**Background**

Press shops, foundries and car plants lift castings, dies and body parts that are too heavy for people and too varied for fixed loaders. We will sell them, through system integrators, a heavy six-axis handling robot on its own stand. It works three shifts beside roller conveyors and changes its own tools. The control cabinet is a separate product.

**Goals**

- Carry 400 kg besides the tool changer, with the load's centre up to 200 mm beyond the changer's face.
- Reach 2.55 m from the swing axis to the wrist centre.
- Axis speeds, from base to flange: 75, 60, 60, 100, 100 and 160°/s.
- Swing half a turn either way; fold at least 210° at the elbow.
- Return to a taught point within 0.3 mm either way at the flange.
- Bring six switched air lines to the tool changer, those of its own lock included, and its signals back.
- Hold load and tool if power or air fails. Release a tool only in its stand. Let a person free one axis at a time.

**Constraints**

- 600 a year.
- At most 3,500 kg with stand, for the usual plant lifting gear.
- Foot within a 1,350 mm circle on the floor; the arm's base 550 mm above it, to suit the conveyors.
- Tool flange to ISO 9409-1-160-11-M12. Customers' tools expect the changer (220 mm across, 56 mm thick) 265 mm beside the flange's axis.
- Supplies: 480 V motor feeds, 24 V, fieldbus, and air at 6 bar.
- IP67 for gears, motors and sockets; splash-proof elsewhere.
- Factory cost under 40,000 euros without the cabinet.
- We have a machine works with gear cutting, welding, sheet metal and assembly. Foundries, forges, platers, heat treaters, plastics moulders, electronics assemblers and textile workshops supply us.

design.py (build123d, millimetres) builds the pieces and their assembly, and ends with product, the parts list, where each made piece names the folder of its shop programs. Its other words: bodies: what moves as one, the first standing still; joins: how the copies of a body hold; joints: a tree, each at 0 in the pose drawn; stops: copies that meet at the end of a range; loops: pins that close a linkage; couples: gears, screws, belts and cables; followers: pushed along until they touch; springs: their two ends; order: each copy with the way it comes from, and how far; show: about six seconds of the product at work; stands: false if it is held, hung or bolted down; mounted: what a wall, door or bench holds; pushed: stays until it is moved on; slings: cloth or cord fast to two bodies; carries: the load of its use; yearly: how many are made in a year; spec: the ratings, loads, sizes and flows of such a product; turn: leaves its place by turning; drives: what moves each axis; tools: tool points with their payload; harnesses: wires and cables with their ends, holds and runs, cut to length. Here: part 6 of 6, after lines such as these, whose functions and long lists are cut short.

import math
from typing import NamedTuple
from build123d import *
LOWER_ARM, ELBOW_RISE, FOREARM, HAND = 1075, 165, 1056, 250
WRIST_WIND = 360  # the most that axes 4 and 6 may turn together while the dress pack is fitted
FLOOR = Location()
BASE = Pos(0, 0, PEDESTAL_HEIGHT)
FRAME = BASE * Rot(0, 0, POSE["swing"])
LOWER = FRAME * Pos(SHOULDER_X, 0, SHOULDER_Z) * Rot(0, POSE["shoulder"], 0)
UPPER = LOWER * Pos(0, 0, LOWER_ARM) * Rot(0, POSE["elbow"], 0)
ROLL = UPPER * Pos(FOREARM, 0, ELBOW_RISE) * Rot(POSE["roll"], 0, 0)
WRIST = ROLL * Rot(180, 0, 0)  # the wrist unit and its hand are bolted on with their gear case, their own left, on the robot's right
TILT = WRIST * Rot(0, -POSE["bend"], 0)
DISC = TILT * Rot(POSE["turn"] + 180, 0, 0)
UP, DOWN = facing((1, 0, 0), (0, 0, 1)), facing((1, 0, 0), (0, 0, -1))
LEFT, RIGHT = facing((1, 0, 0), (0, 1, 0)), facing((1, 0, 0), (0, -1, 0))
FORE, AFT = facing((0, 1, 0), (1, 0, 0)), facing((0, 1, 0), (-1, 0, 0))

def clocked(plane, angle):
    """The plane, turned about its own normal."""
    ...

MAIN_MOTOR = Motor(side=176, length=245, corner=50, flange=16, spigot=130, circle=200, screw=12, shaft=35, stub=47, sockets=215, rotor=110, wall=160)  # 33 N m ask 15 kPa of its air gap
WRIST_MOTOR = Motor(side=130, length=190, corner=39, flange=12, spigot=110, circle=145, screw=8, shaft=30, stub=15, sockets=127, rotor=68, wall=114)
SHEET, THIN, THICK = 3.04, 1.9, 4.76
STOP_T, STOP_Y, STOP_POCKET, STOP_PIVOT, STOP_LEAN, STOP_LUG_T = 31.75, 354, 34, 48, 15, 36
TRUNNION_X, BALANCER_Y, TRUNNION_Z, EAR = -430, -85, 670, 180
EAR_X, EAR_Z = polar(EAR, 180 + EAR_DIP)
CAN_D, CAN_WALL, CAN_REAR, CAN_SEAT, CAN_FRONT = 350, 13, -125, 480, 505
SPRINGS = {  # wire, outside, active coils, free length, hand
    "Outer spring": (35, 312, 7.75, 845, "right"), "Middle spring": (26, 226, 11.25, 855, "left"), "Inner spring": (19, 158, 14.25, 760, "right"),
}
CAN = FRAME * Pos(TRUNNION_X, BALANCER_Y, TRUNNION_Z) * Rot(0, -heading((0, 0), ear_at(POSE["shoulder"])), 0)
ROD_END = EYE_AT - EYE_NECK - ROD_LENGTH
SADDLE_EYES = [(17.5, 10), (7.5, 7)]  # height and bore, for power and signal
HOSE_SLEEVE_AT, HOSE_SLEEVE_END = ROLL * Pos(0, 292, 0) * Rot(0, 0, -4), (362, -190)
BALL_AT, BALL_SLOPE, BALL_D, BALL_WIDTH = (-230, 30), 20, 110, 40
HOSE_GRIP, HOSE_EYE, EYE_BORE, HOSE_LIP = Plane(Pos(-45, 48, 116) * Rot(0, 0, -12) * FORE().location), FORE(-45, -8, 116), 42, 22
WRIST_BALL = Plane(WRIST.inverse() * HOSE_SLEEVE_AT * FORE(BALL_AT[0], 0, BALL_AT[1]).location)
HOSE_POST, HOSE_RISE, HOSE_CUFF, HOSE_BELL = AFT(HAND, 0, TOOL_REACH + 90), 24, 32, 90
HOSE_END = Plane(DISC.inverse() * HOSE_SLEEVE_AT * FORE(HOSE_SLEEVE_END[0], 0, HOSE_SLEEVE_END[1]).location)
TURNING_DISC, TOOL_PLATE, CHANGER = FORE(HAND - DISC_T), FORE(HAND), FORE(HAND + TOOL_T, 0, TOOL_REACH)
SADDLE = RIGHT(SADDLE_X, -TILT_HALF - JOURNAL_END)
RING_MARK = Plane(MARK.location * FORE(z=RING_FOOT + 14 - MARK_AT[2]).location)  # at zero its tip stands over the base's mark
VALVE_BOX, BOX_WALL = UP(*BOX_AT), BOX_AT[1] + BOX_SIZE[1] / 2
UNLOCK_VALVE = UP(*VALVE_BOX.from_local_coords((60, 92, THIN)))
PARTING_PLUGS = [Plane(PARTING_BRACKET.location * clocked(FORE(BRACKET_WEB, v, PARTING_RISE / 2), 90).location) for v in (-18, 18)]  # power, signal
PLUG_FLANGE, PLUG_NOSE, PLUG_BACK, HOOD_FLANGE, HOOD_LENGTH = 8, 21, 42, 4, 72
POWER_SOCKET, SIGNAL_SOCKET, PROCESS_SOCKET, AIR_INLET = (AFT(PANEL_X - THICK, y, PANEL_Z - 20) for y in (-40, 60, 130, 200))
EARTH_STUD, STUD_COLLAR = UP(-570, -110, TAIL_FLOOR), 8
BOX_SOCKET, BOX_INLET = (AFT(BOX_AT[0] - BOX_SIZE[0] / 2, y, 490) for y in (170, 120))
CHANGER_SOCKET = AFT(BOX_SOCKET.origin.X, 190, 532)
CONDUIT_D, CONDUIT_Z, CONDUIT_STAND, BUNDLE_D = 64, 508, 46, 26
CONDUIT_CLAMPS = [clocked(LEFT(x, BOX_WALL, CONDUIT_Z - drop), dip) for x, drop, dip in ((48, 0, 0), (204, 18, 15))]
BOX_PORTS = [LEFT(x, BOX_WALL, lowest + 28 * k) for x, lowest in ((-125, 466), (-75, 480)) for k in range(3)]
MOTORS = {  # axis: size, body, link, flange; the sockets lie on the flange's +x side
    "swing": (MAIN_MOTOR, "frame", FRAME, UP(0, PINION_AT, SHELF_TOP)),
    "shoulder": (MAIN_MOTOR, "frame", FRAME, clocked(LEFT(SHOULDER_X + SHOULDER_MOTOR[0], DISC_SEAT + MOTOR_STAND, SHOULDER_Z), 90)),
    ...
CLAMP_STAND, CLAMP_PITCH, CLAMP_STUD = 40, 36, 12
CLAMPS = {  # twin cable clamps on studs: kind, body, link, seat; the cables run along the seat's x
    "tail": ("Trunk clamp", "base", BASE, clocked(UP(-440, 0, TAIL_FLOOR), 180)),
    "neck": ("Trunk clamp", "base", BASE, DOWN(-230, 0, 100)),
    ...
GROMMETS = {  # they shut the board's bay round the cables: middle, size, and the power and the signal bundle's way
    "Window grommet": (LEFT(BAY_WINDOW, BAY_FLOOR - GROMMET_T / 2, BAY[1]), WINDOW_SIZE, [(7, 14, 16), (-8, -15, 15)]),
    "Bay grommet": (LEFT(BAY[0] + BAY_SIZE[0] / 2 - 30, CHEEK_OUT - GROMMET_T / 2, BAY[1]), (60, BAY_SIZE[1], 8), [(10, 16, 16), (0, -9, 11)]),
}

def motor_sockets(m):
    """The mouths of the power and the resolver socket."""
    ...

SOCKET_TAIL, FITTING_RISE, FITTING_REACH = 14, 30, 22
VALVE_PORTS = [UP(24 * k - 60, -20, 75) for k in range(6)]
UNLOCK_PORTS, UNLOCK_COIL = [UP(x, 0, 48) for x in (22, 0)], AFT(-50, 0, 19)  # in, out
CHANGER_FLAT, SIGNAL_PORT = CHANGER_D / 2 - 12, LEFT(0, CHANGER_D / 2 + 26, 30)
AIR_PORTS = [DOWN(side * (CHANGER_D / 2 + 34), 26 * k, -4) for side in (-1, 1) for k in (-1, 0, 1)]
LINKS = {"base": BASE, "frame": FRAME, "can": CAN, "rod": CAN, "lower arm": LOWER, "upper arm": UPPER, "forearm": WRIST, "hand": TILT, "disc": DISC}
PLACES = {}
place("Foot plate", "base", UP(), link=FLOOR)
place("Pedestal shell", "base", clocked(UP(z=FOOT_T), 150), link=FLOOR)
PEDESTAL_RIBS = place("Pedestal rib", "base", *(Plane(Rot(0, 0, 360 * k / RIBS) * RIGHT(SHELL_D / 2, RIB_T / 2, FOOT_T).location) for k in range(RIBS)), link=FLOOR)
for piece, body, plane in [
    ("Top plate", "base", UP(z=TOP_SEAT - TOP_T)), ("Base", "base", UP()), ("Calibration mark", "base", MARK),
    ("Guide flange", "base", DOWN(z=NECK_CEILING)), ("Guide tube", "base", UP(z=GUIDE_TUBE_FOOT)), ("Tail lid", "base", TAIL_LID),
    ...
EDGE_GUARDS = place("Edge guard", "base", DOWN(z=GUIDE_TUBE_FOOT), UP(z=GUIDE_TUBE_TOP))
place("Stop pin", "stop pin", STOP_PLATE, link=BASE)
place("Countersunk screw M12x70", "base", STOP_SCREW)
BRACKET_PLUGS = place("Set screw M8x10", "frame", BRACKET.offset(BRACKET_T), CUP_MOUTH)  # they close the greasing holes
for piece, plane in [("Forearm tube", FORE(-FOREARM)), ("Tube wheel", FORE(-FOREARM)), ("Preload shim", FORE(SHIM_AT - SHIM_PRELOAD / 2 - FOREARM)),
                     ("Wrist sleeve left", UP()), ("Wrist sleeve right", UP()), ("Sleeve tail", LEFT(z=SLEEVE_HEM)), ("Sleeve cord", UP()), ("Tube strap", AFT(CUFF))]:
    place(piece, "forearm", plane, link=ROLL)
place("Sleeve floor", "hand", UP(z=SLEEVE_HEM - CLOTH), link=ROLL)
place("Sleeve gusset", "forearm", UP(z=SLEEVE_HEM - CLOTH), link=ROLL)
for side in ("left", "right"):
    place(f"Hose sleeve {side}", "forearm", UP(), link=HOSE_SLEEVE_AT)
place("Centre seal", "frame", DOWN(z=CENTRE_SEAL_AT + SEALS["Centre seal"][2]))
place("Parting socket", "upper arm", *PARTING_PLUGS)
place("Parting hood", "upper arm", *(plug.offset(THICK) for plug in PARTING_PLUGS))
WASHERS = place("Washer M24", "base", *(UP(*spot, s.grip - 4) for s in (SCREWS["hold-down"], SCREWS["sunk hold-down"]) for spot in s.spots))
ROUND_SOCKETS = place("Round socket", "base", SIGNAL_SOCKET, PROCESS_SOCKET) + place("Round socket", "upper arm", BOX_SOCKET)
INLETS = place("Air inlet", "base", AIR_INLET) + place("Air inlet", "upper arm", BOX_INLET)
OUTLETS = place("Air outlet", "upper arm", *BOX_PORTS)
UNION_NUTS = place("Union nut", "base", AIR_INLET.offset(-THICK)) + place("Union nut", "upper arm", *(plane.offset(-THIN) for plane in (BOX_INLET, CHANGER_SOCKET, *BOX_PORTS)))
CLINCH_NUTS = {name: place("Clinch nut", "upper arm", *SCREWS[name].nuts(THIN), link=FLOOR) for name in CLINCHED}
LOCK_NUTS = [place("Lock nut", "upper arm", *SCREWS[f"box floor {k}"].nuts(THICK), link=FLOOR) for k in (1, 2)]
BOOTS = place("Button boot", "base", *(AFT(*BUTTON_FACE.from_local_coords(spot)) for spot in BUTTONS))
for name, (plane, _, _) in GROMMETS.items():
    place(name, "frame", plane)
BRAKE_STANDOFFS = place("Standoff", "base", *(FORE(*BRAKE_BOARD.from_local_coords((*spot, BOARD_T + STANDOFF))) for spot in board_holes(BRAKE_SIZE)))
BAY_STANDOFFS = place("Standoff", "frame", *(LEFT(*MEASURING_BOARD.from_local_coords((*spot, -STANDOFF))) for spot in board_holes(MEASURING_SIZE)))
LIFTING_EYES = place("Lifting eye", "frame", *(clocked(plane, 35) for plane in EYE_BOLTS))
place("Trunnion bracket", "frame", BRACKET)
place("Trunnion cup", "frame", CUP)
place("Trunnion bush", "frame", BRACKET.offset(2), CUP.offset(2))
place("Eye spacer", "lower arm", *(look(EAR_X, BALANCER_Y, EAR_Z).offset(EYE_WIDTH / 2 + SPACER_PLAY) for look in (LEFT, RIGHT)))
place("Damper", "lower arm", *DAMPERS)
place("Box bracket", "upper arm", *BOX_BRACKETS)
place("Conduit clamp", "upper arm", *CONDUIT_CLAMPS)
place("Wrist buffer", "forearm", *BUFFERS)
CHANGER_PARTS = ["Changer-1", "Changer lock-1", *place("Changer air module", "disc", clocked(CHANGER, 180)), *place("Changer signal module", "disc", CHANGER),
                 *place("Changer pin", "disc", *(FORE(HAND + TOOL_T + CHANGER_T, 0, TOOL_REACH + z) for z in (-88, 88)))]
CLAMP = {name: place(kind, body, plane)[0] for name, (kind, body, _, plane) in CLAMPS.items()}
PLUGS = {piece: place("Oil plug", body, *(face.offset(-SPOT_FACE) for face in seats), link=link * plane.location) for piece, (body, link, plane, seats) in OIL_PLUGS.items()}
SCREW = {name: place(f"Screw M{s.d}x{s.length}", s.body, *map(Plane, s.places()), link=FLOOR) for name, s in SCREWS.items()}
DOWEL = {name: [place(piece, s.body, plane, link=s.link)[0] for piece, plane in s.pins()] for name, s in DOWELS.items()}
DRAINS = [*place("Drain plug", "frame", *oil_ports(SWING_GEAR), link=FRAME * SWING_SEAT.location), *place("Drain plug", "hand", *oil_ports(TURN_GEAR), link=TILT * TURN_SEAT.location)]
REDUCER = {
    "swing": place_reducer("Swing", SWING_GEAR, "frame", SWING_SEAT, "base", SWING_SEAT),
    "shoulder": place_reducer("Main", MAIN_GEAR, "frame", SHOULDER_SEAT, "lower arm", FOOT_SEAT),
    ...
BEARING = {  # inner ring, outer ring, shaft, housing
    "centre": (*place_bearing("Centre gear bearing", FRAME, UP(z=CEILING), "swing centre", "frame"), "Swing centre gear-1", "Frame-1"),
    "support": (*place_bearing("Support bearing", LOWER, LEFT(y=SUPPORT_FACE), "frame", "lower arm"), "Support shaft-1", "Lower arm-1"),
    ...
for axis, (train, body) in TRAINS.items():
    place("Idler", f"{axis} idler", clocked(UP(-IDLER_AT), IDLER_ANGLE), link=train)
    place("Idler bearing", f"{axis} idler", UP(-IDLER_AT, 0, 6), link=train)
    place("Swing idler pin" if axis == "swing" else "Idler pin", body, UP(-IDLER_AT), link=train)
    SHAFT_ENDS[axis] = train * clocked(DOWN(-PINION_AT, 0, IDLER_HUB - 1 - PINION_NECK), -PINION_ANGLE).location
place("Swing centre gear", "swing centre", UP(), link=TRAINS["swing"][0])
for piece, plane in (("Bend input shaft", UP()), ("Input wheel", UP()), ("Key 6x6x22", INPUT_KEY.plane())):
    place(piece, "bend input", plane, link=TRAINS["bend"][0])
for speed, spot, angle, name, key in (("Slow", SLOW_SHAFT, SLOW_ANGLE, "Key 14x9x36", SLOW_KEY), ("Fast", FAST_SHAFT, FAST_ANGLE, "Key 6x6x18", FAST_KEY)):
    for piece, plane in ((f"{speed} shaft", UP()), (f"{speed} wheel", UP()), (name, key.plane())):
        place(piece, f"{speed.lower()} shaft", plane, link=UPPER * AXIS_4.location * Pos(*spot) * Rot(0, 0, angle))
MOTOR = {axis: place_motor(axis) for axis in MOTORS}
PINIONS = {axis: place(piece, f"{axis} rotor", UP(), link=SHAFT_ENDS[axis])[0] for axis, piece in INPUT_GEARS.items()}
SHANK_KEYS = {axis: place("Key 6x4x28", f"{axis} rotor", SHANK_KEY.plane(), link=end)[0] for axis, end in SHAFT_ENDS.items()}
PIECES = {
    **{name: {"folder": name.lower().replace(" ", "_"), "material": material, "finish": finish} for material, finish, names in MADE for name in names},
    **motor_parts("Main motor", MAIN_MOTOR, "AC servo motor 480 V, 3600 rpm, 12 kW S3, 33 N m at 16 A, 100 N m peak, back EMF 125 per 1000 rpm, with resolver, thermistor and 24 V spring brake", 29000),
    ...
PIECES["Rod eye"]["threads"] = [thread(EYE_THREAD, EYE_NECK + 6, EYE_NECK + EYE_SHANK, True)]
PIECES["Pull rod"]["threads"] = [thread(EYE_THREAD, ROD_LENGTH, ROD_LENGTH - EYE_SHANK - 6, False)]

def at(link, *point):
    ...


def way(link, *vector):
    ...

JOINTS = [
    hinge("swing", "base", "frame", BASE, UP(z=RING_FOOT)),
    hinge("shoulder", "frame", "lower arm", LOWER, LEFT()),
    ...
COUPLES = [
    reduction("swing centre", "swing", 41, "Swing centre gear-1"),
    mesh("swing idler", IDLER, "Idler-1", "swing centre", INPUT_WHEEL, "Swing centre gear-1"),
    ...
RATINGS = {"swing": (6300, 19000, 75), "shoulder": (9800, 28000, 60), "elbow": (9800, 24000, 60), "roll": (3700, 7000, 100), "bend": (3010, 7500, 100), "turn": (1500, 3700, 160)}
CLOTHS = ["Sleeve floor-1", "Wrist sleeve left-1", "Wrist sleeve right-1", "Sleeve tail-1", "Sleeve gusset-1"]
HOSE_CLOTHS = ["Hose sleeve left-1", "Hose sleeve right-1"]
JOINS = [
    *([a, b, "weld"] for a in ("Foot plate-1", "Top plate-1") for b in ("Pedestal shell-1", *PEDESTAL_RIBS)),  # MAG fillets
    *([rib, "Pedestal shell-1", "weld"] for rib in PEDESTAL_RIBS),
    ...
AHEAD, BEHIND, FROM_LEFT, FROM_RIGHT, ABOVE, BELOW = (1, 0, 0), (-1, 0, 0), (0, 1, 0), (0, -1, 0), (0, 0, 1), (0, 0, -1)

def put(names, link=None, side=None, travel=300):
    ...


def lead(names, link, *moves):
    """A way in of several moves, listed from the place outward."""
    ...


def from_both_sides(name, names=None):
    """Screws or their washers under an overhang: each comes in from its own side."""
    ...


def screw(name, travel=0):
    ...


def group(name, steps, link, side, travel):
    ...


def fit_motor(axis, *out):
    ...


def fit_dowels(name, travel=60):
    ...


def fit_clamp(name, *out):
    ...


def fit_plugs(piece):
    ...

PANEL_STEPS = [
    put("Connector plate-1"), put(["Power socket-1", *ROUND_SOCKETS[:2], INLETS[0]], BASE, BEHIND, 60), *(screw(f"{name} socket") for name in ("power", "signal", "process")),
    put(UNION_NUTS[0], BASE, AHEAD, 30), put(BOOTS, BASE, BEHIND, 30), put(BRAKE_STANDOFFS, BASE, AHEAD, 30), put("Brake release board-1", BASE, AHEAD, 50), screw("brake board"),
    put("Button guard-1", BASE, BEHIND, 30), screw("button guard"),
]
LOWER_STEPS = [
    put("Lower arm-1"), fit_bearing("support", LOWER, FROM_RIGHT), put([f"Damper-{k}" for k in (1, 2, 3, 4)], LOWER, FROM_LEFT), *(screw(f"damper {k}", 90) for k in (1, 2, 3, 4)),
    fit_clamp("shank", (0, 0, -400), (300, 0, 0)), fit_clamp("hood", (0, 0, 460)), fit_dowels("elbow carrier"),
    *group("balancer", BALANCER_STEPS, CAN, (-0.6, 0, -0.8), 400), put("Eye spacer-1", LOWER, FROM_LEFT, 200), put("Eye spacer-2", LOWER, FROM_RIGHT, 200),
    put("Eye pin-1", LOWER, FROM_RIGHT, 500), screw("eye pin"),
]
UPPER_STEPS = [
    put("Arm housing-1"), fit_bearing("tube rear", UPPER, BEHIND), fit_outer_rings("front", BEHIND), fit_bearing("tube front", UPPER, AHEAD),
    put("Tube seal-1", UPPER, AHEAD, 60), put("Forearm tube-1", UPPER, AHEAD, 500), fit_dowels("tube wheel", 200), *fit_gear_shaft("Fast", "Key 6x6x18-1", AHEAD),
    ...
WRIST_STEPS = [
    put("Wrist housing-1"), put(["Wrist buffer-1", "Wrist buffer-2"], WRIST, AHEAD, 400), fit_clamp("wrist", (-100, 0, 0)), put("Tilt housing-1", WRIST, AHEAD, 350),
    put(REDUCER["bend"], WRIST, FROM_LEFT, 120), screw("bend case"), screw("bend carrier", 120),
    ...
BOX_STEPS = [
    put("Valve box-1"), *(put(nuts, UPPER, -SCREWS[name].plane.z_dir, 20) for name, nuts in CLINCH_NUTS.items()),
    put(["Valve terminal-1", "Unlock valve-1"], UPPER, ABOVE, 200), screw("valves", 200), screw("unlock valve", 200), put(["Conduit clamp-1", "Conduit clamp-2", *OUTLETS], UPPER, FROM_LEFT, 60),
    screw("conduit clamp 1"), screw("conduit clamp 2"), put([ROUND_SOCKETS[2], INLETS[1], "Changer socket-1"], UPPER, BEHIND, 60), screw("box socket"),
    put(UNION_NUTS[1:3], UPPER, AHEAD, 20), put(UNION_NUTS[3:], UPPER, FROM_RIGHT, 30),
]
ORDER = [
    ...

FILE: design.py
    *from_both_sides("sunk hold-down"), *from_both_sides("hold-down"), put("Calibration mark-1", BASE, (-0.7, 0.7, 0.1), 200), screw("mark"),
    put("Calibration plate-1", FRAME, RING_MARK.z_dir, 100), screw("ring mark"),
    fit_clamp("tail", (-100, 0, 0), (0, 0, 220)), put("Earth stud-1", BASE, ABOVE, 220), *group("panel", PANEL_STEPS, BASE, BEHIND, 150), screw("panel"),
    fit_clamp("deck"), fit_clamp("chin"), fit_plugs("Frame"), put(LIFTING_EYES[:2], FRAME, FROM_LEFT, 60), put(LIFTING_EYES[2:], FRAME, FROM_RIGHT, 60),
    put(BAY_STANDOFFS, FRAME, FROM_LEFT), put("Measurement board-1", FRAME, FROM_LEFT), screw("measuring board", 300), *(put(f"{name}-1", FRAME, FROM_LEFT) for name in GROMMETS),
    *group("lower arm", LOWER_STEPS, FLOOR, ABOVE, 800),
    *group("left bracket", [put("Trunnion bracket-1"), put("Trunnion bush-1", FRAME, FROM_RIGHT, 60), put(BRACKET_PLUGS[0], FRAME, FROM_LEFT, 20)], FRAME, FROM_LEFT, 300), screw("bracket", 150),
    *group("right cup", [put("Trunnion cup-1"), put("Trunnion bush-2", FRAME, FROM_LEFT, 60), put(BRACKET_PLUGS[1], FRAME, FROM_RIGHT, 20)], FRAME, FROM_RIGHT, 300),
    put("Support shaft-1", FRAME, FROM_RIGHT), fit_clamp("axle", (0, 20, 0), (400, 0, 0)), fit_dowels("shoulder carrier", 200), put(REDUCER["shoulder"], FRAME, FROM_LEFT, 350), screw("shoulder carrier", 200),
    put("Shoulder disc-1", FRAME, FROM_LEFT, 200), screw("shoulder case"), fit_plugs("Shoulder disc"), *fit_motor("shoulder"), *fit_motor("swing"), put("Can cap-1", CAN, BEHIND, 50), screw("can cap"),
    *group("upper arm", UPPER_STEPS, UPPER, FROM_LEFT, 500), screw("elbow carrier", 200),
    *group("wrist", WRIST_STEPS, WRIST, AHEAD, 100), *from_both_sides("wrist"),
    put(["Box bracket-1", "Box bracket-2"], UPPER, ABOVE, 100), screw("box foot 1", 120), screw("box foot 2", 120),
    *group("valve box", BOX_STEPS, UPPER, ABOVE, 100), screw("box floor 1", 200), screw("box floor 2", 200),
    *(lead([pair[side] for pair, side in zip(LOCK_NUTS, sides)], UPPER, (0, 0, -12), (0, 300 * out, 0)) for sides, out in (((0, 1), 1), ((1, 0), -1))),
    fit_dowels("tool"), put("Tool plate-1", DISC, AHEAD, 60), screw("tool plate"), put(CHANGER_PARTS, DISC, AHEAD, 60), screw("changer", 120),
    put("Hose holder-1", DISC, BEHIND, 60), screw("hose holder"), put("Cable guard-1", LOWER, (0.35, 0, -0.94), 300), *(screw(f"guard {k}", 30) for k in (1, 2, 3)),
    put("Box lid-1", UPPER, ABOVE, 60), screw("lid front"), screw("lid rear"), put("Side cover-1", WRIST, FROM_RIGHT, 80), screw("side cover", 70),
    put("Wrist holder-1", WRIST, FROM_RIGHT, 80), screw("wrist holder", 22),
    lead("Bay cover-1", FRAME, (0, 28, 0), (0, 0, 80), (0, 200, 0)), screw("bay cover"), put("Tail lid-1", BASE, ABOVE, 100), screw("tail lid"),
    # The sleeves are sewn on a bench with one seam of hook-and-loop tape, and are wrapped on whole
    *({"put": [name], "in_place": "tied"} for name in ("Tube strap-1", "Hand strap-1", "Hose strap-1", "Mouth strap-1", *CLOTHS, "Sleeve cord-1", *HOSE_CLOTHS)),
]

# ---------------------------------------------------------------- wiring
# The drives, the 24 V supplies and the stop circuit that cuts the drives stand in the controller's cabinet.
#   480 V, six drives: power socket -> earth stud, and U, V, W and earth of each motor; 16 A (48 peak) on 4 mm2 to axes 1 to 4, 9 A (25 peak) on 1.5 mm2 to 5 and 6
#   24 V, 3 A, brakes: power socket -> brake release board (controller's contacts through diodes, or a 4 A fuse and two buttons' transistors in series) -> each brake, 0.5 A on 0.5 mm2
#   24 V, 0.15 A, and RS-485: signal socket -> measurement board (0.5 A fuse) -> each resolver; the six thermistors lie in one loop through that board
#   24 V, 0.5 A, fieldbus and air at 6 bar: process socket and inlet -> valve terminal -> six hoses to the tool changer, and a grey cable to its signal module
#     The module reports locked, unlocked, tool present and at stand; the controller lifts no tool without locked and tool present.
#     The unlock hose passes a second valve, whose coil is fed through the changer's stand switch: away from the stand no output can drop the tool.
# Every core in a motor's sleeve is insulated for 600 V. The signals run in screened pairs of their own, whose drain wires end on the board's ground.
BRAKE_AMPS = 0.5


def resolver_nets(k):
    """Two resolvers share an exciter and a plug."""
    return [*(f"{winding}{pole}" for winding in (f"EXC{(k + 1) // 2}", f"SIN{k}", f"COS{k}") for pole in "PN"), f"PTC{k - 1}", f"PTC{k}", "GND"]


RESOLVER_PINS, RESOLVER_PLUGS = len(resolver_nets(1)), ("low axes", "middle axes", "wrist axes")
MEASURING_PINS = {"J1": ["+24V", "GND", "BUS_A", "BUS_B", "PTC0", "PTC6", "GND", "-"],
                  **{f"J{k + 2}": resolver_nets(2 * k + 1) + resolver_nets(2 * k + 2) + ["-"] * 2 * k for k in range(3)}}  # spare pins tell the plugs apart
BRAKE_PINS = {"J1": ["+24V", "RELEASE", "0V", "0V"], "J2": [f"BRAKE{k}" for k in range(6, 0, -1)] + ["0V"] * 6}

PROCESS_NETS = ["+24V_VALVES", "0V_VALVES", "FIELD_A", "FIELD_B", "SCREEN"]
CHANGER_NETS = ["LOCKED", "+24V_VALVES", "UNLOCKED", "TOOL_PRESENT", "AT_STAND", "UNLOCK", "0V_VALVES", "UNLOCK_COIL"]
CORE_COLOURS = ["white", "brown", "green", "yellow", "grey", "pink", "blue", "red"]  # DIN 47100
POWER, SIGNAL = 1, -1  # the eye of each twin clamp


def end(on, by, link, plane, **words):
    return {"on": on, "by": by, "at": at(link, *plane.origin), "out": way(link, *plane.z_dir), "row": way(link, *plane.y_dir), **words}


def behind(plane):
    """Where the wires leave a panel socket, or the hose a bulkhead fitting."""
    return Plane(plane.offset(-SOCKET_TAIL).origin, plane.x_dir, -plane.z_dir)


def via(link, *points):
    return [at(link, *point) for point in points]


def eyes(side, *names):
    return {name: {"by": CLAMP[name], "at": at(link * seat.location, 0, side * CLAMP_PITCH / 2, CLAMP_STAND), "along": way(link, *seat.x_dir)} for name, (_, _, link, seat) in CLAMPS.items() if name in names}


def wrist_holds(side):
    return {**eyes(side, "drum", "wrist"), "hand": {"by": "Hand clamp-1", "at": at(TILT * SADDLE.location, 0, 0, SADDLE_EYES[side == SIGNAL][0]), "along": way(TILT, 1, 0, 0)}}


def arm_holds(side):
    return {**eyes(side, "tail", "neck", "deck", "chin", "axle", "shank", "hood", "crown", "nose"),
            **{name.split()[0].lower(): {"by": f"{name}-1", "at": at(FRAME * plane.location, *ways[side == SIGNAL][:2]), "along": way(FRAME, 0, 1, 0)} for name, (plane, _, ways) in GROMMETS.items()}}


def motor_ends(side, size, plug, **words):
    return {axis: end(MOTOR[axis][2], plug, link * flange.location, motor_sockets(m)[side == SIGNAL], keyed="by the length of its branch", **words)
            for axis, (m, _, link, flange) in MOTORS.items() if m is size}


def parting_end(side, piece="hood"):
    """The arm's harness ends in the hood; the wrist's, which mates with it, in the socket."""
    k, pins, amps = (1, 12, 10) if side == POWER else (2, 21, 6.5)
    mouth = DOWN(z=-PLUG_BACK) if piece == "socket" else UP(z=THICK + HOOD_LENGTH)
    return end("Parting bracket-1", f"heavy-duty {pins}", UPPER * PARTING_PLUGS[k - 1].location, mouth, drawn=f"Parting {piece}-{k}", amps=amps, keyed="coded insert")


def covered(cover, *stops):
    return {"via": list(stops), "cover": cover}


def screened(start, finish, nets, first_pin=1, far_pin=1):
    """Twisted pairs; an odd net at the end is the screen's drain wire."""
    cores = len(nets) // 2 * 2
    return {"kind": f"{cores}x0.14 screened twisted pair robot cable", "d": 5.4, "from": start, "to": finish,
            "cores": [[net, str(first_pin + k), str(far_pin + k), CORE_COLOURS[k] if k < cores else "drain", 0.5 if "VALVES" in net else 0.15] for k, net in enumerate(nets)]}


def resolver_cable(k, start, finish):
    pin = 1 + RESOLVER_PINS * ((k - 1) % 2)
    return screened(start, finish, resolver_nets(k), pin, pin if finish == "parting" else 1)


def hose(start, finish):
    return {"kind": "blue PU hose", "d": 8, "from": start, "to": finish}


def motor_wires(k, axis, start="", finish=""):
    """A motor's six cores, from the base or the parting plug to that plug or the motor."""
    size, amps = ("4 mm2", 16) if MOTORS[axis][0] is MAIN_MOTOR else ("1.5 mm2", 9)
    cores = [(f"U{k}", size, "brown", amps), (f"V{k}", size, "black", amps), (f"W{k}", size, "grey", amps), ("PE", size, "green-yellow"),
             (f"BRAKE{k}", "0.5 mm2", "white", BRAKE_AMPS), ("0V", "0.5 mm2", "blue", BRAKE_AMPS)]
    base = [*(f"socket.{4 * k - 3 + pin}" for pin in range(4)), f"brakes.{7 - k}", f"brakes.{13 - k}"]
    parted = [6 * (k - 5) + pin for pin in range(1, 7)]
    return [[net, f"{start}.{parted[i]}" if start else base[i], f"{finish}.{parted[i]}" if finish else f"{axis}.{i + 1}", f"{area} flex 600 V {colour}", *load]
            for i, (net, area, colour, *load) in enumerate(cores)]


NUMBERED = list(enumerate(MOTORS, 1))
POWER_HARNESS = {
    "name": "Power", "after": "@valve box", "holds": arm_holds(POWER),
    "ends": {"socket": end("Connector plate-1", "heavy-duty 32", BASE, behind(POWER_SOCKET), drawn="Power socket-1", amps=16, fitted_in_place=True),
             "earth": end("Earth stud-1", "ring M6", BASE * EARTH_STUD.location, clocked(LEFT(z=STUD_COLLAR), 180)),
             "brake supply": {"board": "Brake release board-1", "ref": "J1"}, "brakes": {"board": "Brake release board-1", "ref": "J2"},
             **motor_ends(POWER, MAIN_MOTOR, "M23 6", fitted_in_place=True), "parting": parting_end(POWER)},
    "runs": [
        ["socket", 130, "earth"], covered("ties", "socket", 230, "tail"), covered("ties", "brakes", 290, "tail"), covered("ties", "brake supply", 315, "tail"),
        covered("sleeve", "tail", 220, "neck"),
        covered("sleeve", "neck", 700, *via(BASE, (-70, -18, 90), (-10, -18, 220), (0, -18, 400)), "deck"),
        covered("sleeve", "deck", 225, *via(FRAME, (250, -20, 495)), "window"),
        covered("sleeve", "window", 104, "bay"),
        covered("orange sleeve", "bay", 355, *via(FRAME, (285, 300, 540), (260, 290, 650)), "swing"),
        covered("orange sleeve", "bay", 350, *via(FRAME, (290, 350, 500), (330, 435, 550)), "shoulder"),
        covered("sleeve", "deck", 155, "chin"),
        covered("sleeve", "chin", 380, *via(FRAME, (374, -146, 525), (419, -144, 630)), "axle"),
        covered("sleeve", "axle", 475, *via(LOWER, (120, -125, 170)), "shank"),
        covered("sleeve", "shank", 595, *via(LOWER, (45, -190, 520), (-40, -300, 700)), "hood"),
        covered("conduit 23", "hood", 1090, *via(UPPER, (-150, -365, 30), (-110, -300, 250), (50, -150, 335)), "crown"),
        covered("orange sleeve", "crown", 415, *via(UPPER, (275, -10, 345), (220, 110, 305)), "nose"),
        covered("orange sleeve", "nose", 290, *via(UPPER, (185, 195, 40), (140, 225, -5)), "roll"),
        covered("orange sleeve", "nose", 290, *via(UPPER, (222, 145, 10)), "elbow"),
        covered("orange sleeve", "nose", 485, *via(UPPER, (235, 135, 0), (262, 20, -140)), "parting"),
    ],
    "wires": [*(wire for k, axis in NUMBERED for wire in motor_wires(k, axis, finish="parting" * (k > 4))), ["PE", "socket.29", "earth.1", "4 mm2 flex 600 V green-yellow"],
              *([net, f"socket.{24 + pin}", f"brake supply.{pin}", f"0.75 mm2 flex {colour}", 6 * BRAKE_AMPS] for pin, net, colour in zip(range(1, 5), BRAKE_PINS["J1"], ("red", "white", "blue", "blue")))],
}
SIGNAL_HARNESS = {
    "name": "Signal", "after": "@valve box",
    "holds": {**arm_holds(SIGNAL), **eyes(SIGNAL, "bracket"), "split": {"at": at(UPPER, 290, 110, -70), "along": way(UPPER, 0, -0.5, -0.85)},
              "fork": {"at": at(UPPER, -390, 145, 465), "along": way(UPPER, 0.9, 0, 0.4)}},
    "ends": {"socket": end("Connector plate-1", "M23 12", BASE, behind(SIGNAL_SOCKET), drawn=ROUND_SOCKETS[0], fitted_in_place=True, keyed="insert at 0 degrees"),
             "process": end("Connector plate-1", "M23 12", BASE, behind(PROCESS_SOCKET), drawn=ROUND_SOCKETS[1], fitted_in_place=True, keyed="insert at 20 degrees"),
             "air": end(INLETS[0], "fitting", BASE, behind(AIR_INLET)), "box air": end(INLETS[1], "fitting", UPPER, BOX_INLET.offset(FITTING_RISE)),
             "box": end(ROUND_SOCKETS[2], "M23 12", UPPER, BOX_SOCKET.offset(25), fitted_in_place=True),
             **{name: {"board": "Measurement board-1", "ref": ref, "fitted_in_place": True} for name, ref in zip(("bus", *RESOLVER_PLUGS), MEASURING_PINS)},
             **motor_ends(SIGNAL, MAIN_MOTOR, "M12 12", fitted_in_place=True), "parting": parting_end(SIGNAL)},
    "runs": [
        ["socket", 235, "tail"], ["process", 265, "tail"], ["air", 310, "tail"],
        covered("sleeve", "tail", 220, "neck"),
        covered("sleeve", "neck", 725, *via(BASE, (-70, 18, 90), (-10, 18, 220), (0, 18, 400)), "deck"),
        covered("ties", "deck", 225, *via(FRAME, (238, 15, 510)), "window"),
        ["window", 165, *via(FRAME, (228, 168, 508)), "bus"],
        covered("ties", "window", 165, *via(FRAME, (222, 170, 516)), "middle axes"),
        covered("ties", "window", 160, *via(FRAME, (224, 168, 527)), "wrist axes"),
        ["low axes", 215, *via(FRAME, (228, 160, 533)), "bay"],
        ["bay", 300, *via(FRAME, (262, 270, 560), (225, 260, 655)), "swing"],
        ["bay", 385, *via(FRAME, (290, 350, 520), (365, 445, 570)), "shoulder"],
        covered("sleeve", "deck", 165, "chin"),
        covered("sleeve", "chin", 374, *via(FRAME, (385, -116, 525), (412, -126, 625)), "axle"),
        covered("sleeve", "axle", 475, *via(LOWER, (80, -125, 170)), "shank"),
        covered("sleeve", "shank", 595, *via(LOWER, (10, -190, 520), (-78, -300, 700)), "hood"),
        covered("conduit 23", "hood", 1220, *via(UPPER, (-100, -365, -170), (-220, -360, 30), (-150, -310, 280), (50, -190, 340)), "crown"),
        covered("orange sleeve", "crown", 470, *via(UPPER, (308, -25, 345), (255, 115, 305)), "nose"),
        covered("orange sleeve", "nose", 260, *via(UPPER, (200, 175, 60), (150, 185, 30)), "roll"),
        covered("orange sleeve", "nose", 290, *via(UPPER, (225, 125, 30)), "elbow"),
        covered("orange sleeve", "nose", 270, "split"),
        covered("orange sleeve", "split", 260, *via(UPPER, (268, 10, -180)), "parting"),
        covered("sleeve", "split", 255, *via(UPPER, (250, 68, -180)), "bracket"),
        covered("conduit 17", "bracket", 1245, *via(UPPER, (-120, 50, -200), (-300, 60, -50), (-480, 90, 70), (-555, 120, 250)), "fork"),
        ["fork", 145, "box"], ["fork", 210, "box air"],
    ],
    "cables": [screened("socket", "bus", MEASURING_PINS["J1"][:7]), screened("process", "box", PROCESS_NETS), hose("air", "box air"),
               *(resolver_cable(k, RESOLVER_PLUGS[(k - 1) // 2], "parting" if k > 4 else axis) for k, axis in NUMBERED)],
}
# These two are plugged and clamped in the wrist on the bench, and drawn through the forearm as the wrist is offered up.
WRIST_HARNESSES = [
    {"name": "Wrist power", "after": "@wrist", "holds": wrist_holds(POWER),
     "ends": {"parting": parting_end(POWER, "socket"), **motor_ends(POWER, WRIST_MOTOR, "M17 6")},
     "runs": [covered("sleeve", "parting", 75, "drum"),
              covered("sleeve", "drum", 1810, *via(UPPER, (-150, -30, -150), (-290, -20, -45), (-440, -12, 50), (-430, -12, 150), (-330, -12, 165), (100, 0, 180), (450, -20, 183)), "wrist"),
              covered("sleeve", "wrist", 49, "bend"),
              covered("sleeve", "wrist", 622, *via(WRIST, (-378, -30, -20), (-310, -115, -25), (-200, -168, -58), (-75, -169, -104)), "hand"), covered("sleeve", "hand", 75, "turn")],
     "wires": [wire for k, axis in NUMBERED[4:] for wire in motor_wires(k, axis, start="parting")]},
    {"name": "Wrist signal", "after": "@wrist", "holds": wrist_holds(SIGNAL),
     "ends": {"parting": parting_end(SIGNAL, "socket"), **motor_ends(SIGNAL, WRIST_MOTOR, "M12 12")},
     "runs": [covered("sleeve", "parting", 73, "drum"),
              covered("sleeve", "drum", 1770, *via(UPPER, (-160, -20, -180), (-300, 5, -60), (-450, 12, 45), (-435, 12, 150), (-330, 12, 165), (100, 0, 150), (450, -20, 147)), "wrist"),
              ["wrist", 59, "bend"],
              covered("sleeve", "wrist", 578, *via(WRIST, (-368, -30, 12), (-295, -108, -8), (-195, -157, -55), (-75, -158, -104)), "hand"), ["hand", 75, "turn"]],
     "cables": [resolver_cable(k, "parting", axis) for k, axis in NUMBERED[4:]]},
]
VALVES, INTERLOCK = UPPER * VALVE_BOX.offset(THIN).location, UPPER * UNLOCK_VALVE.location
BOX_HARNESSES = [
    {"name": "Valve lead", "after": "@valve box", "runs": [["socket", 150, "valves"]], "cables": [screened("socket", "valves", PROCESS_NETS)],
     "ends": {"socket": end("Valve box-1", "M23 12", UPPER, behind(BOX_SOCKET), drawn=ROUND_SOCKETS[2]), "valves": end("Valve terminal-1", "M12 5", VALVES, AFT(-76, 20, 22))}},
    {"name": "Valve supply", "after": "@valve box", "runs": [["inlet", 155, "valves"]], "cables": [hose("inlet", "valves")],
     "ends": {"inlet": end(INLETS[1], "fitting", UPPER, behind(BOX_INLET)), "valves": end("Valve terminal-1", "fitting", VALVES, AFT(-76, -15, 22))}},
    *({"name": f"Valve hose {k + 1}", "after": "@valve box", "runs": [["valve", length, "outlet"]], "cables": [hose("valve", "outlet")],
       "ends": {"valve": end("Valve terminal-1", "fitting", VALVES, VALVE_PORTS[k]), "outlet": end(OUTLETS[k], "fitting", UPPER, behind(BOX_PORTS[k]))}} for k, length in enumerate((210, 220, 245, 215, 240))),
    {"name": "Unlock feed", "after": "@valve box", "runs": [["valve", 180, "interlock"]], "cables": [hose("valve", "interlock")],
     "ends": {"valve": end("Valve terminal-1", "fitting", VALVES, VALVE_PORTS[5]), "interlock": end("Unlock valve-1", "fitting", INTERLOCK, UNLOCK_PORTS[0])}},
    {"name": "Valve hose 6", "after": "@valve box", "runs": [["interlock", 290, *via(VALVES, (35, 70, 125), (-75, 55, 146)), "outlet"]], "cables": [hose("interlock", "outlet")],
     "ends": {"interlock": end("Unlock valve-1", "fitting", INTERLOCK, UNLOCK_PORTS[1]), "outlet": end(OUTLETS[5], "fitting", UPPER, behind(BOX_PORTS[5]))}},
    {"name": "Changer lead", "after": "@valve box", "holds": {"fork": {"at": at(VALVES, -70, 102, 85), "along": way(VALVES, 0.5, 0, -0.85)}},
     "ends": {"socket": end("Valve box-1", "M12 8", UPPER, behind(CHANGER_SOCKET), drawn="Changer socket-1", fitted_in_place=True),
              "inputs": end("Valve terminal-1", "M12 8", VALVES, LEFT(-60, 43, 19)), "coil": end("Unlock valve-1", "M8 3", INTERLOCK, UNLOCK_COIL)},
     "runs": [covered("sleeve", "socket", 140, "fork"), covered("sleeve", "fork", 80, "inputs"), covered("sleeve", "fork", 95, "coil")],
     "wires": [*([net, f"socket.{pin}", "coil.1" if net == "UNLOCK_COIL" else f"inputs.{pin}", f"0.25 mm2 flex {colour}", 0.15] for pin, (net, colour) in enumerate(zip(CHANGER_NETS, CORE_COLOURS), 1)),
               ["0V_VALVES", "inputs.8", "coil.3", "0.25 mm2 flex blue", 0.15]]},
]
TOOL = DISC * CHANGER.location
# The conduit hangs in an S from the valve box to the wrist, and winds round the forearm with axis 4.
CONDUIT_WAY = [(-745, 280, 295), (-665, 355, 255), (-625, 550, 145), (-630, 660, -45), (-565, 545, -210), (-440, 375, -140), (-370, 330, -65)]
# Between grip and eye the hoses make one loose turn, which draws small as axes 5 and 6 take hose, and springs open again.
# It lies against the side cover, under the wrist sleeve; the slits by which it passes the cloth are left out
TURN_R, TURN_LEAN = 160, 90
HOSE_WAY = [*(HOSE_GRIP.origin + (HOSE_EYE.origin - HOSE_GRIP.origin) * a / math.tau + (TURN_R * math.sin(a), -TURN_LEAN * math.sin(a / 2), TURN_R * (math.cos(a) - 1))
              for a in (k * math.tau / 8 for k in range(1, 9))), (85, 10, 35), (150, 10, -70), (230, 5, -170)]
DRESS_PACK = {
    "name": "Dress pack", "after": "Wrist holder-1",
    "ends": {**{f"outlet {k + 1}": end(OUTLETS[k], "fitting", UPPER * port.location, FORE(FITTING_REACH, 0, FITTING_RISE)) for k, port in enumerate(BOX_PORTS)},
             **{f"port {k + 1}": end("Changer air module-1" if k < 3 else "Changer-1", "fitting", TOOL, port) for k, port in enumerate(AIR_PORTS)},
             "socket": end("Changer socket-1", "M12 8", UPPER, CHANGER_SOCKET.offset(4)), "module": end("Changer signal module-1", "M12 8", TOOL, SIGNAL_PORT)},
    "holds": {**{f"holder {k}": {"by": f"Conduit clamp-{k}", "at": at(UPPER * seat.location, 0, 0, CONDUIT_STAND), "along": way(UPPER, *seat.x_dir)} for k, seat in enumerate(CONDUIT_CLAMPS, 1)},
              "mouth": {"by": "Wrist holder-1", "at": at(WRIST, *WRIST_BALL.origin), "along": way(HOSE_SLEEVE_AT * Rot(0, -BALL_SLOPE, 0), 1, 0, 0)},
              "grip": {"by": "Wrist holder-1", "at": at(HOSE_SLEEVE_AT, *HOSE_GRIP.origin), "along": way(HOSE_SLEEVE_AT, 1, 0, 0)},
              "ring": {"by": "Hose holder-1", "at": at(DISC * HOSE_END.location, 0, 0, HOSE_CUFF), "along": way(DISC, *HOSE_END.z_dir)}},
    "runs": [*([f"outlet {k}", length, "holder 1"] for k, length in enumerate((175, 160, 160, 113, 108, 113), 1)),
             covered("conduit 48", "holder 1", 157, "holder 2"),
             covered("conduit 48", "holder 2", 1640, *via(ROLL, *CONDUIT_WAY), "mouth"),
             covered("sleeve", "mouth", 225, "grip"),
             covered("grey sleeve", "grip", 1660, *via(HOSE_SLEEVE_AT, *HOSE_WAY), "ring"),
             *(["ring", length, *via(TOOL, (135, 200 + 9 * k, -65), (20, 175 + 9 * k, -110), (-100, 70 + 12 * k, -112)), f"port {k + 1}"] for k, length in enumerate((570, 575, 570))),
             *(["ring", length, *via(TOOL, (215, 215 - 9 * k, -30), (280 - 9 * k, 130, -70), (215 - 5 * k, 20 * k + 5, -95)), f"port {k + 4}"] for k, length in enumerate((535, 485, 440))),
             ["socket", 455, *via(UPPER, (-255, 225, 490), (-180, 262, 425), (-60, 262, 465)), "holder 1"],
             ["ring", 310, *via(TOOL, (160, 200, -10), (85, 245, 25), (15, 220, 35)), "module"]],
    "cables": [*(hose(f"outlet {k}", f"port {k}") for k in range(1, 7)),
               {"kind": "grey 8x0.14 robot cable", "d": 5.4, "from": "socket", "to": "module",
                "cores": [[net, str(pin), str(pin), colour, 0.15] for pin, (net, colour) in enumerate(zip(CHANGER_NETS, CORE_COLOURS), 1)]}],
}

BODIES = {body: [] for body in LINKS}
for piece, entries in PLACES.items():
    for number, (body, _) in enumerate(entries, 1):
        BODIES.setdefault(body, []).append(f"{piece}-{number}")

product = {
    "name": "Six-axis heavy handling robot, 400 kg at 2.55 m, on its pedestal",
    "yearly": 600,
    "pieces": PIECES,
    "bodies": BODIES,
    "joins": JOINS,
    "joints": JOINTS,
    "loops": [{"between": ["rod", "lower arm"], "at": at(LOWER, EAR_X, BALANCER_Y, EAR_Z), "axis": way(LOWER, 0, 1, 0)}],
    "couples": COUPLES,
    "followers": [{"joint": "stop pin", "between": ["Stop pin-1", "Frame-1"], "pushed": True}],
    "stops": [{"joint": "stop pin", "at": end, "between": ["Stop pin-1", "Base-1"]} for end in (0, 2 * STOP_LEAN)],
    "springs": [{"copy": f"{name}-1", "from": ["rod", at(CAN, ROD_END, 0, 0)], "to": ["can", at(CAN, CAN_SEAT, 0, 0)]} for name in SPRINGS],
    "slings": [*([name, "forearm", "hand"] for name in CLOTHS), *([name, "forearm", "disc"] for name in HOSE_CLOTHS)],
    "drives": [{"joint": axis, "by": MOTOR[axis][1::-1], "rated": rated, "peak": peak, "speed": speed, "brake": True} for axis, (rated, peak, speed) in RATINGS.items()],
    "tools": [{"on": "Turning disc-1", "at": at(DISC, HAND, 0, 0), "payload_kg": 400}],
    "carries": [{"on": ["Changer-1"], "newtons": 3924}],
    "harnesses": [POWER_HARNESS, SIGNAL_HARNESS, *WRIST_HARNESSES, *BOX_HARNESSES, DRESS_PACK],
    "order": ORDER,
    "show": [
        {"move": {"swing": -40, "shoulder": 73, "elbow": -69, "bend": -4, "turn": -15}, "seconds": 1.6},
        {"move": {"swing": -40, "shoulder": 30, "elbow": -45, "bend": 15, "turn": -15}, "seconds": 1},
        {"move": {"swing": 75, "shoulder": 68, "elbow": -36, "roll": 70, "bend": -4, "turn": -35}, "seconds": 1.8},
        {"move": {"swing": 0, "shoulder": 0, "elbow": 0, "roll": 0, "bend": 0, "turn": 0}, "seconds": 1.7},
    ],
    "stands": False,
    "mounted": ["Foot plate-1"],
    "spec": {
        "grams": 3030000,  # 2450 kg of robot, and an estimated 530 of pedestal and 50 of dress and changer
        "volts": 480,
        "coupled_limits": [{"joints": ["roll", "turn"], "sum_from_zero": WRIST_WIND}],
        "ip": 67,  # of gear cases, motors and sockets; the base's tail and the valve box are only splash-proof
        "mates": [["Turning disc-1", "PCD 160"]],
    },
}
